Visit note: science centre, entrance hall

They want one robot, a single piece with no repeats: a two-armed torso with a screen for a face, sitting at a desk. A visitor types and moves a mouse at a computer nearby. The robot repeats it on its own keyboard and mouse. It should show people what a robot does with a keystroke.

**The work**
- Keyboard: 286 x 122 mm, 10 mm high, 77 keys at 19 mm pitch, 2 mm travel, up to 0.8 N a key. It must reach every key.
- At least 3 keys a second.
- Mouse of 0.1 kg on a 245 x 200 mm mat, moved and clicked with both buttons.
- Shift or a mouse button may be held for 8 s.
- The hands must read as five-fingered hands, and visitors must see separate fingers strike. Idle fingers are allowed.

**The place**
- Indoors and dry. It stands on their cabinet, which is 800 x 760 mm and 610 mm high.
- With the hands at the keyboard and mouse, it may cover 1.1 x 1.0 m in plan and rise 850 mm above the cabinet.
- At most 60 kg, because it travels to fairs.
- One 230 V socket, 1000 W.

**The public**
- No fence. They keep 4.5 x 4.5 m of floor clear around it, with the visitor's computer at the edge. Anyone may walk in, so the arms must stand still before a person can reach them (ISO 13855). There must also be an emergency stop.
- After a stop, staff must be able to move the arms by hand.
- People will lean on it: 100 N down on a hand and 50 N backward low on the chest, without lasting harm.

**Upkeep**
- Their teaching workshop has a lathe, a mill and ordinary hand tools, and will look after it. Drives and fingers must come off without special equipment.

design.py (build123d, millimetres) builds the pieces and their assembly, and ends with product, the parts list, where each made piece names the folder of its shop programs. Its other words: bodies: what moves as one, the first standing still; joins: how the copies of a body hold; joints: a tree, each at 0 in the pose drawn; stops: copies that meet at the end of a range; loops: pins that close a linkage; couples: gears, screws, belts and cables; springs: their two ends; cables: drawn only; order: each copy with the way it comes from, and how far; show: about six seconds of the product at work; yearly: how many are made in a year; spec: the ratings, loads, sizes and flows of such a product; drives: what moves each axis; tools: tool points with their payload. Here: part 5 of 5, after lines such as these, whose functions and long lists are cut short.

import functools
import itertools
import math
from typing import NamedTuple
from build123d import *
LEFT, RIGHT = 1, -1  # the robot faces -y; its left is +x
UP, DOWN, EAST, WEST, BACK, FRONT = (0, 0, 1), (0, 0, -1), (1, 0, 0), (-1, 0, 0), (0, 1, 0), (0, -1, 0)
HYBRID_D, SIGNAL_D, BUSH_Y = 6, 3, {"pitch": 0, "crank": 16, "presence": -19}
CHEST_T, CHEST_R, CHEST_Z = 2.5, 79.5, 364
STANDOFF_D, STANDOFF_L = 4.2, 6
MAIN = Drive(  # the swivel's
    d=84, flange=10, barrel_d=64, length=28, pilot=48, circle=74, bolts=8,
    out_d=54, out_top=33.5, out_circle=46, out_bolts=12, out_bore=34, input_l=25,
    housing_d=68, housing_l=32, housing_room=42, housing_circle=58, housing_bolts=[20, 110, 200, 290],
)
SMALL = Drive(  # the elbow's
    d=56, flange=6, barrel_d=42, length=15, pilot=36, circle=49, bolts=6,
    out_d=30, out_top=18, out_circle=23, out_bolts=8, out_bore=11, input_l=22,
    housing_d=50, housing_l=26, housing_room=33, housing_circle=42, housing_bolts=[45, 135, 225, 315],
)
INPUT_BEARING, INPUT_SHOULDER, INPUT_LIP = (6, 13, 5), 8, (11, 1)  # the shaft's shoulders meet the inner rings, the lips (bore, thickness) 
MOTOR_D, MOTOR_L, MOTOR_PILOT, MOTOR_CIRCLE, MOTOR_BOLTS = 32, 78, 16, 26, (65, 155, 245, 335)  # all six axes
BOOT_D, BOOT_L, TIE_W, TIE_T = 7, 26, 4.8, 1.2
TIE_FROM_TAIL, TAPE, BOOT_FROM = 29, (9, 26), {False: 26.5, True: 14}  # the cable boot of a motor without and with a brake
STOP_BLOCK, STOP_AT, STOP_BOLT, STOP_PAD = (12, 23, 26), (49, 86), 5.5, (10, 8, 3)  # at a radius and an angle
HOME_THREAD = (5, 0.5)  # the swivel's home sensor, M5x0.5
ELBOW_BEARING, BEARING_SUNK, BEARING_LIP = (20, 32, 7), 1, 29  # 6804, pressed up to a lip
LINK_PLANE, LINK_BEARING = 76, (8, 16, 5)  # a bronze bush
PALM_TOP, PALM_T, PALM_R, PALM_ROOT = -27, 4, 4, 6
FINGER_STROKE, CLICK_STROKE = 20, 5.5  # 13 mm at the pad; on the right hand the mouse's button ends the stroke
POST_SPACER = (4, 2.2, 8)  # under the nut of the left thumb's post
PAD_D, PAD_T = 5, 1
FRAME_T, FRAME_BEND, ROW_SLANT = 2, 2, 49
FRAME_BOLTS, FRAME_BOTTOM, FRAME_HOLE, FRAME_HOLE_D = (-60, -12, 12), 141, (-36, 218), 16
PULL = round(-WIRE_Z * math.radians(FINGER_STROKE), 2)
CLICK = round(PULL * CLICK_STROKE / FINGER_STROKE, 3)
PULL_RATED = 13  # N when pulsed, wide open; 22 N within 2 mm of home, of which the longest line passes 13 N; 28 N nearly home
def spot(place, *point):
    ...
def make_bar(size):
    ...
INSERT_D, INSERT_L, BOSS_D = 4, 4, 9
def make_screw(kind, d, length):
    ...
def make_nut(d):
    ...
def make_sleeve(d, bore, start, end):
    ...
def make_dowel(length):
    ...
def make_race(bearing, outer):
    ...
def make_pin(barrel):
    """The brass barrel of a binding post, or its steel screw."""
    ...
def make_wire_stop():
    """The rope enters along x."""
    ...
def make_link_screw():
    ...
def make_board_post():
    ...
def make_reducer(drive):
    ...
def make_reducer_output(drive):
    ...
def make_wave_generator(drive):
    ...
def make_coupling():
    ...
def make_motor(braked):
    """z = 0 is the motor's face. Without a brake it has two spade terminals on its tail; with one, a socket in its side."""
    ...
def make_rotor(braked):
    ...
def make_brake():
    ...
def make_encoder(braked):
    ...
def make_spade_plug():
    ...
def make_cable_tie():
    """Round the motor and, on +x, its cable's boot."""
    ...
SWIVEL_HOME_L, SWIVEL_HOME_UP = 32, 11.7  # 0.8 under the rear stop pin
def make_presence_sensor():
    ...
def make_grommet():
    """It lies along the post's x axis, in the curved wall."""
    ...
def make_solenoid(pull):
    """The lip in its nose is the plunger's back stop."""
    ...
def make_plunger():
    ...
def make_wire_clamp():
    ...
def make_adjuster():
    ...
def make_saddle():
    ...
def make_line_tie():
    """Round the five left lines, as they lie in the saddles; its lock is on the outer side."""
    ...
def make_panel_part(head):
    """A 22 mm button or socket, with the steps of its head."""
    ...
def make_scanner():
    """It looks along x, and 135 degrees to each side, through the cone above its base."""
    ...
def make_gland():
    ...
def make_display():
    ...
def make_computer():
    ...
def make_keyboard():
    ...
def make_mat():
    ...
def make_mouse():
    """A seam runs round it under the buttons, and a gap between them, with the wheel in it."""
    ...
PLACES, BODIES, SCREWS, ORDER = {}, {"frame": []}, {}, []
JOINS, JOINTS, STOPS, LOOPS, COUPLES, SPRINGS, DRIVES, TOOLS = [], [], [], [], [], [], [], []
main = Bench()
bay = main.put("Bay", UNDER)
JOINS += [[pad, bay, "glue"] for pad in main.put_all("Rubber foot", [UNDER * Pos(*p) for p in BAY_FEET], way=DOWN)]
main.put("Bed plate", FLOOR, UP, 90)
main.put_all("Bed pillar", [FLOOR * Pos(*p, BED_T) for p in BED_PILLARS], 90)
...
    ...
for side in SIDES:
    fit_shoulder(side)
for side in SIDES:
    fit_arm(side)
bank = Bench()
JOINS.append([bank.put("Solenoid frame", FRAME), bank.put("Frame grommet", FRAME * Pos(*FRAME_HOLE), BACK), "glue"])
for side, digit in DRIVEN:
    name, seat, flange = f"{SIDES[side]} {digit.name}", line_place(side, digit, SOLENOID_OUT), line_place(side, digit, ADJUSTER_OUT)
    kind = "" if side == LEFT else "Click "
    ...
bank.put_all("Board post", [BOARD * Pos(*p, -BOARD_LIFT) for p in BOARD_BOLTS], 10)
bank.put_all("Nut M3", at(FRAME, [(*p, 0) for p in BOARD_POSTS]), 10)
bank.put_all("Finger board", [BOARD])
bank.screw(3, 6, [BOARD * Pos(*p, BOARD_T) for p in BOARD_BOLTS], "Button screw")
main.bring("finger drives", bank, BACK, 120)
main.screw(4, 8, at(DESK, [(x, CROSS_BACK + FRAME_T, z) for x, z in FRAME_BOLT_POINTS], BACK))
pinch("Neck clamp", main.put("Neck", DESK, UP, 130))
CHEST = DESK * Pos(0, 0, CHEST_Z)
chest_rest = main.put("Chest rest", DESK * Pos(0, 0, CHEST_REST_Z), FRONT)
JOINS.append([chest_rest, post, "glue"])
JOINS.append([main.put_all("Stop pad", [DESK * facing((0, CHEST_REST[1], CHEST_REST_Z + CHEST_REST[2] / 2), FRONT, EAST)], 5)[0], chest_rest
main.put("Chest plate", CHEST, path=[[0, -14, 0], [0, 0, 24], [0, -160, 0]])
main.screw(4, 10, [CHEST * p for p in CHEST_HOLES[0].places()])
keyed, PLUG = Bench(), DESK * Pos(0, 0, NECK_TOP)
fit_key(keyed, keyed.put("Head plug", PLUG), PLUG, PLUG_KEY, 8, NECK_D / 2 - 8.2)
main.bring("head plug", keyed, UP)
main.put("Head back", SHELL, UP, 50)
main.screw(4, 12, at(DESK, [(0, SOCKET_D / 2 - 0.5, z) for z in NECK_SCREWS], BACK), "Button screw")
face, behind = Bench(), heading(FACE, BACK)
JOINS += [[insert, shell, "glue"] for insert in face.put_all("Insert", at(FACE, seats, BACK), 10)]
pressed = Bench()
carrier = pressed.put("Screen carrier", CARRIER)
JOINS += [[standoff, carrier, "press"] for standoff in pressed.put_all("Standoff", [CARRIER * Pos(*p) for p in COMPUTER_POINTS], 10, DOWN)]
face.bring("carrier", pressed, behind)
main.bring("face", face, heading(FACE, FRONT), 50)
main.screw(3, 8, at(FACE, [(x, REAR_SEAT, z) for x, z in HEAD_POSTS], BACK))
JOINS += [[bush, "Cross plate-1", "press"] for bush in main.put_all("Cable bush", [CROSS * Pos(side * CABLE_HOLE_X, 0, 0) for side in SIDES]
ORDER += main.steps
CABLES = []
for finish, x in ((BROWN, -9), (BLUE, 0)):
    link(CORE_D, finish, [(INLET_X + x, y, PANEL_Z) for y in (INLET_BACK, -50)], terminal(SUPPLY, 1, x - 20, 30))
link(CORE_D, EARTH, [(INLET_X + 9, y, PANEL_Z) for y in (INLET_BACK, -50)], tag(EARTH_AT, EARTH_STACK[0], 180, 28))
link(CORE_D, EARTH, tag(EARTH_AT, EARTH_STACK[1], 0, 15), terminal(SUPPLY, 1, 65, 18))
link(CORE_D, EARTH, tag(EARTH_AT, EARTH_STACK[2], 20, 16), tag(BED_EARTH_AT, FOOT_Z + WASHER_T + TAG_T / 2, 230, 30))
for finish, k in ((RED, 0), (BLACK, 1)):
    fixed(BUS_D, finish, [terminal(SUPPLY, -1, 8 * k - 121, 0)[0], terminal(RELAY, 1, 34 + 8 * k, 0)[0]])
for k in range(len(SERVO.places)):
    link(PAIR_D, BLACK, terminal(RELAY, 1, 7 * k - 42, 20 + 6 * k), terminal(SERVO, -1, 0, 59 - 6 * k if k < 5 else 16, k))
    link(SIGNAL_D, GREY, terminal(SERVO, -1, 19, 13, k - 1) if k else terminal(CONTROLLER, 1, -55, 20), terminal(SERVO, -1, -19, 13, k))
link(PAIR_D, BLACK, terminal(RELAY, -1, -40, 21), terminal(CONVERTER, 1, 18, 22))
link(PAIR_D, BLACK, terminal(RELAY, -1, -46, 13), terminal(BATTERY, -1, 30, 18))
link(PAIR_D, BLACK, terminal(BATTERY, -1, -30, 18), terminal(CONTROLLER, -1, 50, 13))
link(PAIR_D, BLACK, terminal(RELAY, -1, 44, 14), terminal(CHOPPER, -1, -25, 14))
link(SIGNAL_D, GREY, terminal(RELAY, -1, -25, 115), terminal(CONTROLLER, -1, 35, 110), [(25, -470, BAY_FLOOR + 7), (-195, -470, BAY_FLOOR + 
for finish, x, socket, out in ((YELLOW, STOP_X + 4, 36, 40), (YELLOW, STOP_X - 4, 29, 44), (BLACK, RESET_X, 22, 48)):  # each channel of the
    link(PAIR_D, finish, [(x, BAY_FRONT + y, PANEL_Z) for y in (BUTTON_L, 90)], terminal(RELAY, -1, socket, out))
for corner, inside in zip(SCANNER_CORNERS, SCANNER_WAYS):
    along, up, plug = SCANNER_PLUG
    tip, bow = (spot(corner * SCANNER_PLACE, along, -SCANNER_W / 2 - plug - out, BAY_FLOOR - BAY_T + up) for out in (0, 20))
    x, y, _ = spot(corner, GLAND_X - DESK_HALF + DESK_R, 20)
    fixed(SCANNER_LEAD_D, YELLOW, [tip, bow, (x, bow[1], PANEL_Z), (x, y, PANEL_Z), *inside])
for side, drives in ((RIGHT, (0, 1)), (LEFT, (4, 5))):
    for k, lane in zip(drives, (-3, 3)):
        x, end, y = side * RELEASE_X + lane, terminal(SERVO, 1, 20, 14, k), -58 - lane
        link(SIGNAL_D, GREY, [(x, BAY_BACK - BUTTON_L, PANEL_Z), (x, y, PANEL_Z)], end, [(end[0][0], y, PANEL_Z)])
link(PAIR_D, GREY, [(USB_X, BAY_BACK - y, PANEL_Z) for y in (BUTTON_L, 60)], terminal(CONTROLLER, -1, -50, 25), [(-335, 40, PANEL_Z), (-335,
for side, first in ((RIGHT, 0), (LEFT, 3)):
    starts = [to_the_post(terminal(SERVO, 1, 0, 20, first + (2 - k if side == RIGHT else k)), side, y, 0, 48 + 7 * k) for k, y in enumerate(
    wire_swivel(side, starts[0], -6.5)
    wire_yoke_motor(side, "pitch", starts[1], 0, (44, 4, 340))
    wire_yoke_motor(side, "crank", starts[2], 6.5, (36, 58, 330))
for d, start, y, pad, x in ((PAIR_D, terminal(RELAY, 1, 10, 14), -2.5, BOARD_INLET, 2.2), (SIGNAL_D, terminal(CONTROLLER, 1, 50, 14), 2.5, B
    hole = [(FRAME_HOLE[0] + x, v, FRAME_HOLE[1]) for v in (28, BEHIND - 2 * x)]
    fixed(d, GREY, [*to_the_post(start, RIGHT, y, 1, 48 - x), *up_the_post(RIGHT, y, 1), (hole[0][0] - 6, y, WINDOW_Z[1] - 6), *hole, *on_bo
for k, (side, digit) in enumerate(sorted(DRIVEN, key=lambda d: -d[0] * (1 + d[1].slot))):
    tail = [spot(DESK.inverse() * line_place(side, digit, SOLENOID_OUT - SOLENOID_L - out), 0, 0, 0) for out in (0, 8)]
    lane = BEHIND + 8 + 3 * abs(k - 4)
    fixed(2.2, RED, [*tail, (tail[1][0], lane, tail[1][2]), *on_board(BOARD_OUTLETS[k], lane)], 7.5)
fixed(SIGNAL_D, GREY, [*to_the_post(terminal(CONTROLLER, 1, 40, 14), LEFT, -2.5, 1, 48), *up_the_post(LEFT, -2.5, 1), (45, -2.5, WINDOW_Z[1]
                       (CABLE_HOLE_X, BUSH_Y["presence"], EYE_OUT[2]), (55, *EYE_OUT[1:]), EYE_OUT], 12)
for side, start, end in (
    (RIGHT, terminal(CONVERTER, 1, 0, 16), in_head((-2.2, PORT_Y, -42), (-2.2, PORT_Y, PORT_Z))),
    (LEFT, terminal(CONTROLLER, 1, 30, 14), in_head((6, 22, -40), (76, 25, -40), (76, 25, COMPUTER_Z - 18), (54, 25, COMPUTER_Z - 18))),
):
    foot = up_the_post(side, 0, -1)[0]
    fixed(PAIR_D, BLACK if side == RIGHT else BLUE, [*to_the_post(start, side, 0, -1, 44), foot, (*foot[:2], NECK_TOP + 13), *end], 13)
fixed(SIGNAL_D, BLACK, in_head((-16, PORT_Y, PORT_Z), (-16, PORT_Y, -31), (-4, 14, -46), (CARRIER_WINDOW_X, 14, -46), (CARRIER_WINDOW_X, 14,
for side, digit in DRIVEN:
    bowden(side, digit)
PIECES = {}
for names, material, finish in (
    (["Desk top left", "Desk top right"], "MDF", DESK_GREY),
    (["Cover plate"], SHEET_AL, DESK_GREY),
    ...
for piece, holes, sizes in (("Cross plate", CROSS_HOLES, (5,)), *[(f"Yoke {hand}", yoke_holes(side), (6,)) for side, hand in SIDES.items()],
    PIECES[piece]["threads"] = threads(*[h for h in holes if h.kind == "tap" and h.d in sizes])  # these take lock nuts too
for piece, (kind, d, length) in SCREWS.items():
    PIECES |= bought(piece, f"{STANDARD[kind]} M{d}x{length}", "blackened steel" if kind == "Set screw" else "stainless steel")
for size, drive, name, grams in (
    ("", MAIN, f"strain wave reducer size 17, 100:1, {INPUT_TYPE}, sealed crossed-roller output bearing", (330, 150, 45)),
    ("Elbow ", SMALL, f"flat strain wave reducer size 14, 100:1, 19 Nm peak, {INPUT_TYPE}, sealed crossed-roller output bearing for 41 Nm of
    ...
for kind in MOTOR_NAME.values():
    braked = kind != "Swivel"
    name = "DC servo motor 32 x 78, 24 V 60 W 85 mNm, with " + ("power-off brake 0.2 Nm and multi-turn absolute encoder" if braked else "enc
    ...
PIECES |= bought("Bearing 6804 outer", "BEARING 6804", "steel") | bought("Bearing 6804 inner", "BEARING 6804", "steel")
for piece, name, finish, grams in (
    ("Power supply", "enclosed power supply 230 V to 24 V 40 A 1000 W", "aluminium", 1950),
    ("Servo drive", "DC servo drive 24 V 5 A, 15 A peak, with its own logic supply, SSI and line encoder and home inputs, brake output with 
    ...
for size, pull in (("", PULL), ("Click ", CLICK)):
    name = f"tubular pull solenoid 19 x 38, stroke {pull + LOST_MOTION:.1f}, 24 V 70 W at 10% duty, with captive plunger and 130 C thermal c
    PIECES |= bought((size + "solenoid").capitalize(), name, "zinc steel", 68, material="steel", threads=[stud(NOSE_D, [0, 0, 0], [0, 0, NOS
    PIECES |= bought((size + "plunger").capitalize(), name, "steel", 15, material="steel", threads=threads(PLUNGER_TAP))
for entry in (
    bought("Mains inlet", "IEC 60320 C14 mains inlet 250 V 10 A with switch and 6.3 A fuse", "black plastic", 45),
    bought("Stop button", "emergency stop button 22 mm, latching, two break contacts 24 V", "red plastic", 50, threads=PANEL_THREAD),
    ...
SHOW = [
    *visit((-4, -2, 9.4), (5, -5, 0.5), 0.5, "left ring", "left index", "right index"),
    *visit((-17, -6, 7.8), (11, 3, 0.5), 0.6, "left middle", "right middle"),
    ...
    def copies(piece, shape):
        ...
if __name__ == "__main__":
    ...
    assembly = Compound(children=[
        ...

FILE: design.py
        *copies("Reset button", make_panel_part([(29, 0, 6), (22, 6, 9)])),  # Reset button
        *copies("Release button", make_panel_part([(29, 0, 12)])),  # Release button
        *copies("Gland", make_gland()),  # Gland
        *copies("Gland nut", make_nut(12)),  # Gland nut
        *copies("Safety scanner", make_scanner()),  # Safety scanner
        *copies("Dowel 4x12", make_dowel(12)),  # Dowel 4x12
        *copies("Dowel 4x8", make_dowel(8)),  # Dowel 4x8
        *copies("Grommet", make_grommet()),  # Grommet
        *copies("Keyboard", make_keyboard()),  # Keyboard
        *copies("Mouse mat", make_mat()),  # Mouse mat
        *copies("Reducer", make_reducer(MAIN)),  # Reducer
        *copies("Reducer output", make_reducer_output(MAIN)),  # Reducer output
        *copies("Wave generator", make_wave_generator(MAIN)),  # Wave generator
        *copies("Input bearing outer", make_race(INPUT_BEARING, True)),  # Input bearing outer
        *copies("Input bearing inner", make_race(INPUT_BEARING, False)),  # Input bearing inner
        *copies("Swivel motor", make_motor(False)),  # Swivel motor
        *copies("Swivel rotor", make_rotor(False)),  # Swivel rotor
        *copies("Swivel encoder", make_encoder(False)),  # Swivel encoder
        *copies("Motor tape", make_sleeve(MOTOR_D + 0.4, MOTOR_D + 0.04, *TAPE)),  # Motor tape
        *copies("Spade plug", make_spade_plug()),  # Spade plug
        *copies("Coupling", make_coupling()),  # Coupling
        *copies("Cable boot", make_sleeve(BOOT_D, HYBRID_D, 0, BOOT_L)),  # Cable boot
        *copies("Cable tie", make_cable_tie()),  # Cable tie
        *copies("Stop pad", make_bar(STOP_PAD)),  # Stop pad
        *copies("Swivel home sensor", make_sleeve(HOME_THREAD[0], 0, -SWIVEL_HOME_L, 0)),  # Swivel home sensor
        *copies("Sensor nut", make_nut(HOME_THREAD[0])),  # Sensor nut
        *copies("Nut M5", make_nut(5)),  # Nut M5
        *copies("Presence sensor", make_presence_sensor()),  # Presence sensor
        *copies("Nut M6", make_nut(6)),  # Nut M6
        *copies("Pitch motor", make_motor(True)),  # Pitch motor
        *copies("Pitch rotor", make_rotor(True)),  # Pitch rotor
        *copies("Pitch brake", make_brake()),  # Pitch brake
        *copies("Pitch encoder", make_encoder(True)),  # Pitch encoder
        *copies("Elbow reducer", make_reducer(SMALL)),  # Elbow reducer
        *copies("Elbow reducer output", make_reducer_output(SMALL)),  # Elbow reducer output
        *copies("Elbow wave generator", make_wave_generator(SMALL)),  # Elbow wave generator
        *copies("Elbow input bearing outer", make_race(INPUT_BEARING, True)),  # Elbow input bearing outer
        *copies("Elbow input bearing inner", make_race(INPUT_BEARING, False)),  # Elbow input bearing inner
        *copies("Elbow motor", make_motor(True)),  # Elbow motor
        *copies("Elbow rotor", make_rotor(True)),  # Elbow rotor
        *copies("Elbow brake", make_brake()),  # Elbow brake
        *copies("Elbow encoder", make_encoder(True)),  # Elbow encoder
        *copies("Bearing 6804 outer", make_race(ELBOW_BEARING, True)),  # Bearing 6804 outer
        *copies("Bearing 6804 inner", make_race(ELBOW_BEARING, False)),  # Bearing 6804 inner
        *copies("Wire stop", make_wire_stop()),  # Wire stop
        *copies("Link screw", make_link_screw()),  # Link screw
        *copies("Binding post", make_pin(True)),  # Binding post
        *copies("Binding screw", make_pin(False)),  # Binding screw
        *copies("Finger pad", make_sleeve(PAD_D, 0, 0, PAD_T)),  # Finger pad
        *copies("Post spacer", make_sleeve(*POST_SPACER[:2], -POST_SPACER[2], 0)),  # Post spacer
        *copies("Nut M2", make_nut(2)),  # Nut M2
        *copies("Cable saddle", make_saddle()),  # Cable saddle
        *copies("Line tie", make_line_tie()),  # Line tie
        *copies("Link bush", make_sleeve(LINK_BEARING[1], LINK_BEARING[0], 0, LINK_BEARING[2])),  # Link bush
        *copies("Mouse", make_mouse()),  # Mouse
        *copies("Frame grommet", make_sleeve(FRAME_HOLE_D, FRAME_HOLE_D - 3, -FRAME_T - 1, 1)),  # Frame grommet
        *copies("Solenoid", make_solenoid(PULL)),  # Solenoid
        *copies("Plunger", make_plunger()),  # Plunger
        *copies("Click solenoid", make_solenoid(CLICK)),  # Click solenoid
        *copies("Click plunger", make_plunger()),  # Click plunger
        *copies("Solenoid nut", make_nut(12)),  # Solenoid nut
        *copies("Wire clamp", make_wire_clamp()),  # Wire clamp
        *copies("Adjuster", make_adjuster()),  # Adjuster
        *copies("Board post", make_board_post()),  # Board post
        *copies("Insert", make_sleeve(INSERT_D, 3, -INSERT_L, 0)),  # Insert
        *copies("Display", make_display()),  # Display
        *copies("Standoff", make_sleeve(STANDOFF_D, 2.5, 0, STANDOFF_L)),  # Standoff
        *copies("Head computer", make_computer()),  # Head computer
        *copies("Button screw M3x6", make_screw("Button screw", 3, 6)),  # Button screw M3x6
        *copies("Button screw M3x10", make_screw("Button screw", 3, 10)),  # Button screw M3x10
        *copies("Button screw M4x8", make_screw("Button screw", 4, 8)),  # Button screw M4x8
        *copies("Button screw M4x10", make_screw("Button screw", 4, 10)),  # Button screw M4x10
        *copies("Button screw M4x12", make_screw("Button screw", 4, 12)),  # Button screw M4x12
        *copies("Button screw M4x16", make_screw("Button screw", 4, 16)),  # Button screw M4x16
        *copies("Button screw M6x25", make_screw("Button screw", 6, 25)),  # Button screw M6x25
        *copies("Flush screw M3x8", make_screw("Flush screw", 3, 8)),  # Flush screw M3x8
        *copies("Flush screw M6x16", make_screw("Flush screw", 6, 16)),  # Flush screw M6x16
        *copies("Flush screw M6x50", make_screw("Flush screw", 6, 50)),  # Flush screw M6x50
        *copies("Screw M2x5", make_screw("Screw", 2, 5)),  # Screw M2x5
        *copies("Screw M2x6", make_screw("Screw", 2, 6)),  # Screw M2x6
        *copies("Screw M2x10", make_screw("Screw", 2, 10)),  # Screw M2x10
        *copies("Screw M2x14", make_screw("Screw", 2, 14)),  # Screw M2x14
        *copies("Screw M2.5x6", make_screw("Screw", 2.5, 6)),  # Screw M2.5x6
        *copies("Screw M3x8", make_screw("Screw", 3, 8)),  # Screw M3x8
        *copies("Screw M3x12", make_screw("Screw", 3, 12)),  # Screw M3x12
        *copies("Screw M3x14", make_screw("Screw", 3, 14)),  # Screw M3x14
        *copies("Screw M3x16", make_screw("Screw", 3, 16)),  # Screw M3x16
        *copies("Screw M3x30", make_screw("Screw", 3, 30)),  # Screw M3x30
        *copies("Screw M3x35", make_screw("Screw", 3, 35)),  # Screw M3x35
        *copies("Screw M3x40", make_screw("Screw", 3, 40)),  # Screw M3x40
        *copies("Screw M4x8", make_screw("Screw", 4, 8)),  # Screw M4x8
        *copies("Screw M4x10", make_screw("Screw", 4, 10)),  # Screw M4x10
        *copies("Screw M4x16", make_screw("Screw", 4, 16)),  # Screw M4x16
        *copies("Screw M4x25", make_screw("Screw", 4, 25)),  # Screw M4x25
        *copies("Screw M5x25", make_screw("Screw", 5, 25)),  # Screw M5x25
        *copies("Screw M5x30", make_screw("Screw", 5, 30)),  # Screw M5x30
        *copies("Screw M8x16", make_screw("Screw", 8, 16)),  # Screw M8x16
        *copies("Set screw M3x4", make_screw("Set screw", 3, 4)),  # Set screw M3x4
        *copies("Set screw M6x25", make_screw("Set screw", 6, 25)),  # Set screw M6x25
        *copies("Set screw M8x10", make_screw("Set screw", 8, 10)),  # Set screw M8x10
    ])

product = {
    "name": "Typing robot",
    "yearly": 1,
    "pieces": PIECES,
    "bodies": BODIES,
    "joins": JOINS,
    "joints": JOINTS,
    "stops": STOPS,
    "loops": LOOPS,
    "couples": COUPLES,
    "springs": SPRINGS,
    "drives": DRIVES,
    "tools": TOOLS,

    # Mains 230 V 5 A: inlet with switch and fuse, to the power supply; earth on its own stud in the bay, and from there to the power supply and to the bed plate with the post.
    # 24 V 40 A from the power supply to the safety relay. Its three two-channel inputs are the stop button, with a cable for each contact, and the two scanners, each with both outputs and its supply in one cable.
    #   Either channel, a broken core or a short between the two opens it, whatever the controller does: the drives brake for 0.15 s, then both contactors drop and the brakes fall in.
    #   It closes 3 s after both fields are clear, for nobody can stand between them and the desk. After the stop button or power-on, the reset button must have been pressed first.
    # 24 V switched: a fused pair to each of the six servo drives (about 1 A in use, 3.3 A at rated torque, limited to 8 A and at the elbows to 9 A), one to the brake chopper, one (6.3 A) to the finger board.
    #   All at rated torque, with a solenoid, the brakes and the logic, take 25 A; the controller holds the drives' sum to 25 A, and the upper arms to 25 degrees forward. Downward an elbow gets 1.5 A, which is 14 N at a fingertip.
    # 24 V unswitched: the scanners (0.2 A each), the converter and, through the battery, the controller. The controller feeds the presence sensor and, through the CAN cable, the drives' logic and encoders, so a stop loses no position.
    #   Each release button has a pair to its arm's pitch drive and one to its crank drive. While held, it puts this 24 V through a diode on the two brakes (0.25 A each), and the arm can be moved by hand. Without mains the battery keeps this up for 20 minutes.
    # 5 V 6 A from the converter: the head computer with its display (1.5 A).
    # Each axis: one hybrid cable from its servo drive to a boot on its motor. Its leads end in keyed plugs: two for the motor, one for the encoder, and one for the brake (pitch, crank) or the home sensor (swivel).
    #   Pitch and crank read absolute encoders and are never homed; the swivel finds its sensor between its two stops.
    # Controller: CAN through the six drives, RS-485 (a twisted pair and ground) to the finger board, Ethernet to the head, USB to the panel. It reads the safety relay's state. The presence sensor only wakes the face, and is no part of the stop circuit.
    # Finger board: one transistor, one fuse and one pair for each of the seven solenoids. A stroke is 2.9 A for 40 ms, one at a time; 1.4 A then give 5 to 6.5 N and hold a key or a button down, for 10 s at most.
    #   A stroke with Shift and a mouse button held is 5.7 A, on a JST VH inlet for 10 A and 1.25 mm2. The outlets and the RS-485 plug are JST XH, with cores of 0.25 mm2.
    "cables": CABLES,
    "order": ORDER,
    "show": SHOW,
    # 14 kg for the robot, an estimate, and 29 kg for the desk top, the bay and what is in and on them
    "spec": {
        "grams": 43000, "volts": 230, "watts": 1000,
        "work": [{"drive": "left index pull", "by": "motor", "out": "left index", "travel": FINGER_STROKE - 0.5, "newtons": 62, "rated": PULL_RATED}],
        "loads": [{"on": "Chest plate-1", "newtons": 50, "way": BACK, "at": spot(CHEST, 0, -CHEST_R - 4, -240)}, {"on": "Forearm left-1", "newtons": 100, "way": DOWN, "at": spot(forearm_place(LEFT), 0, -290, PALM_TOP)}],
    },
}
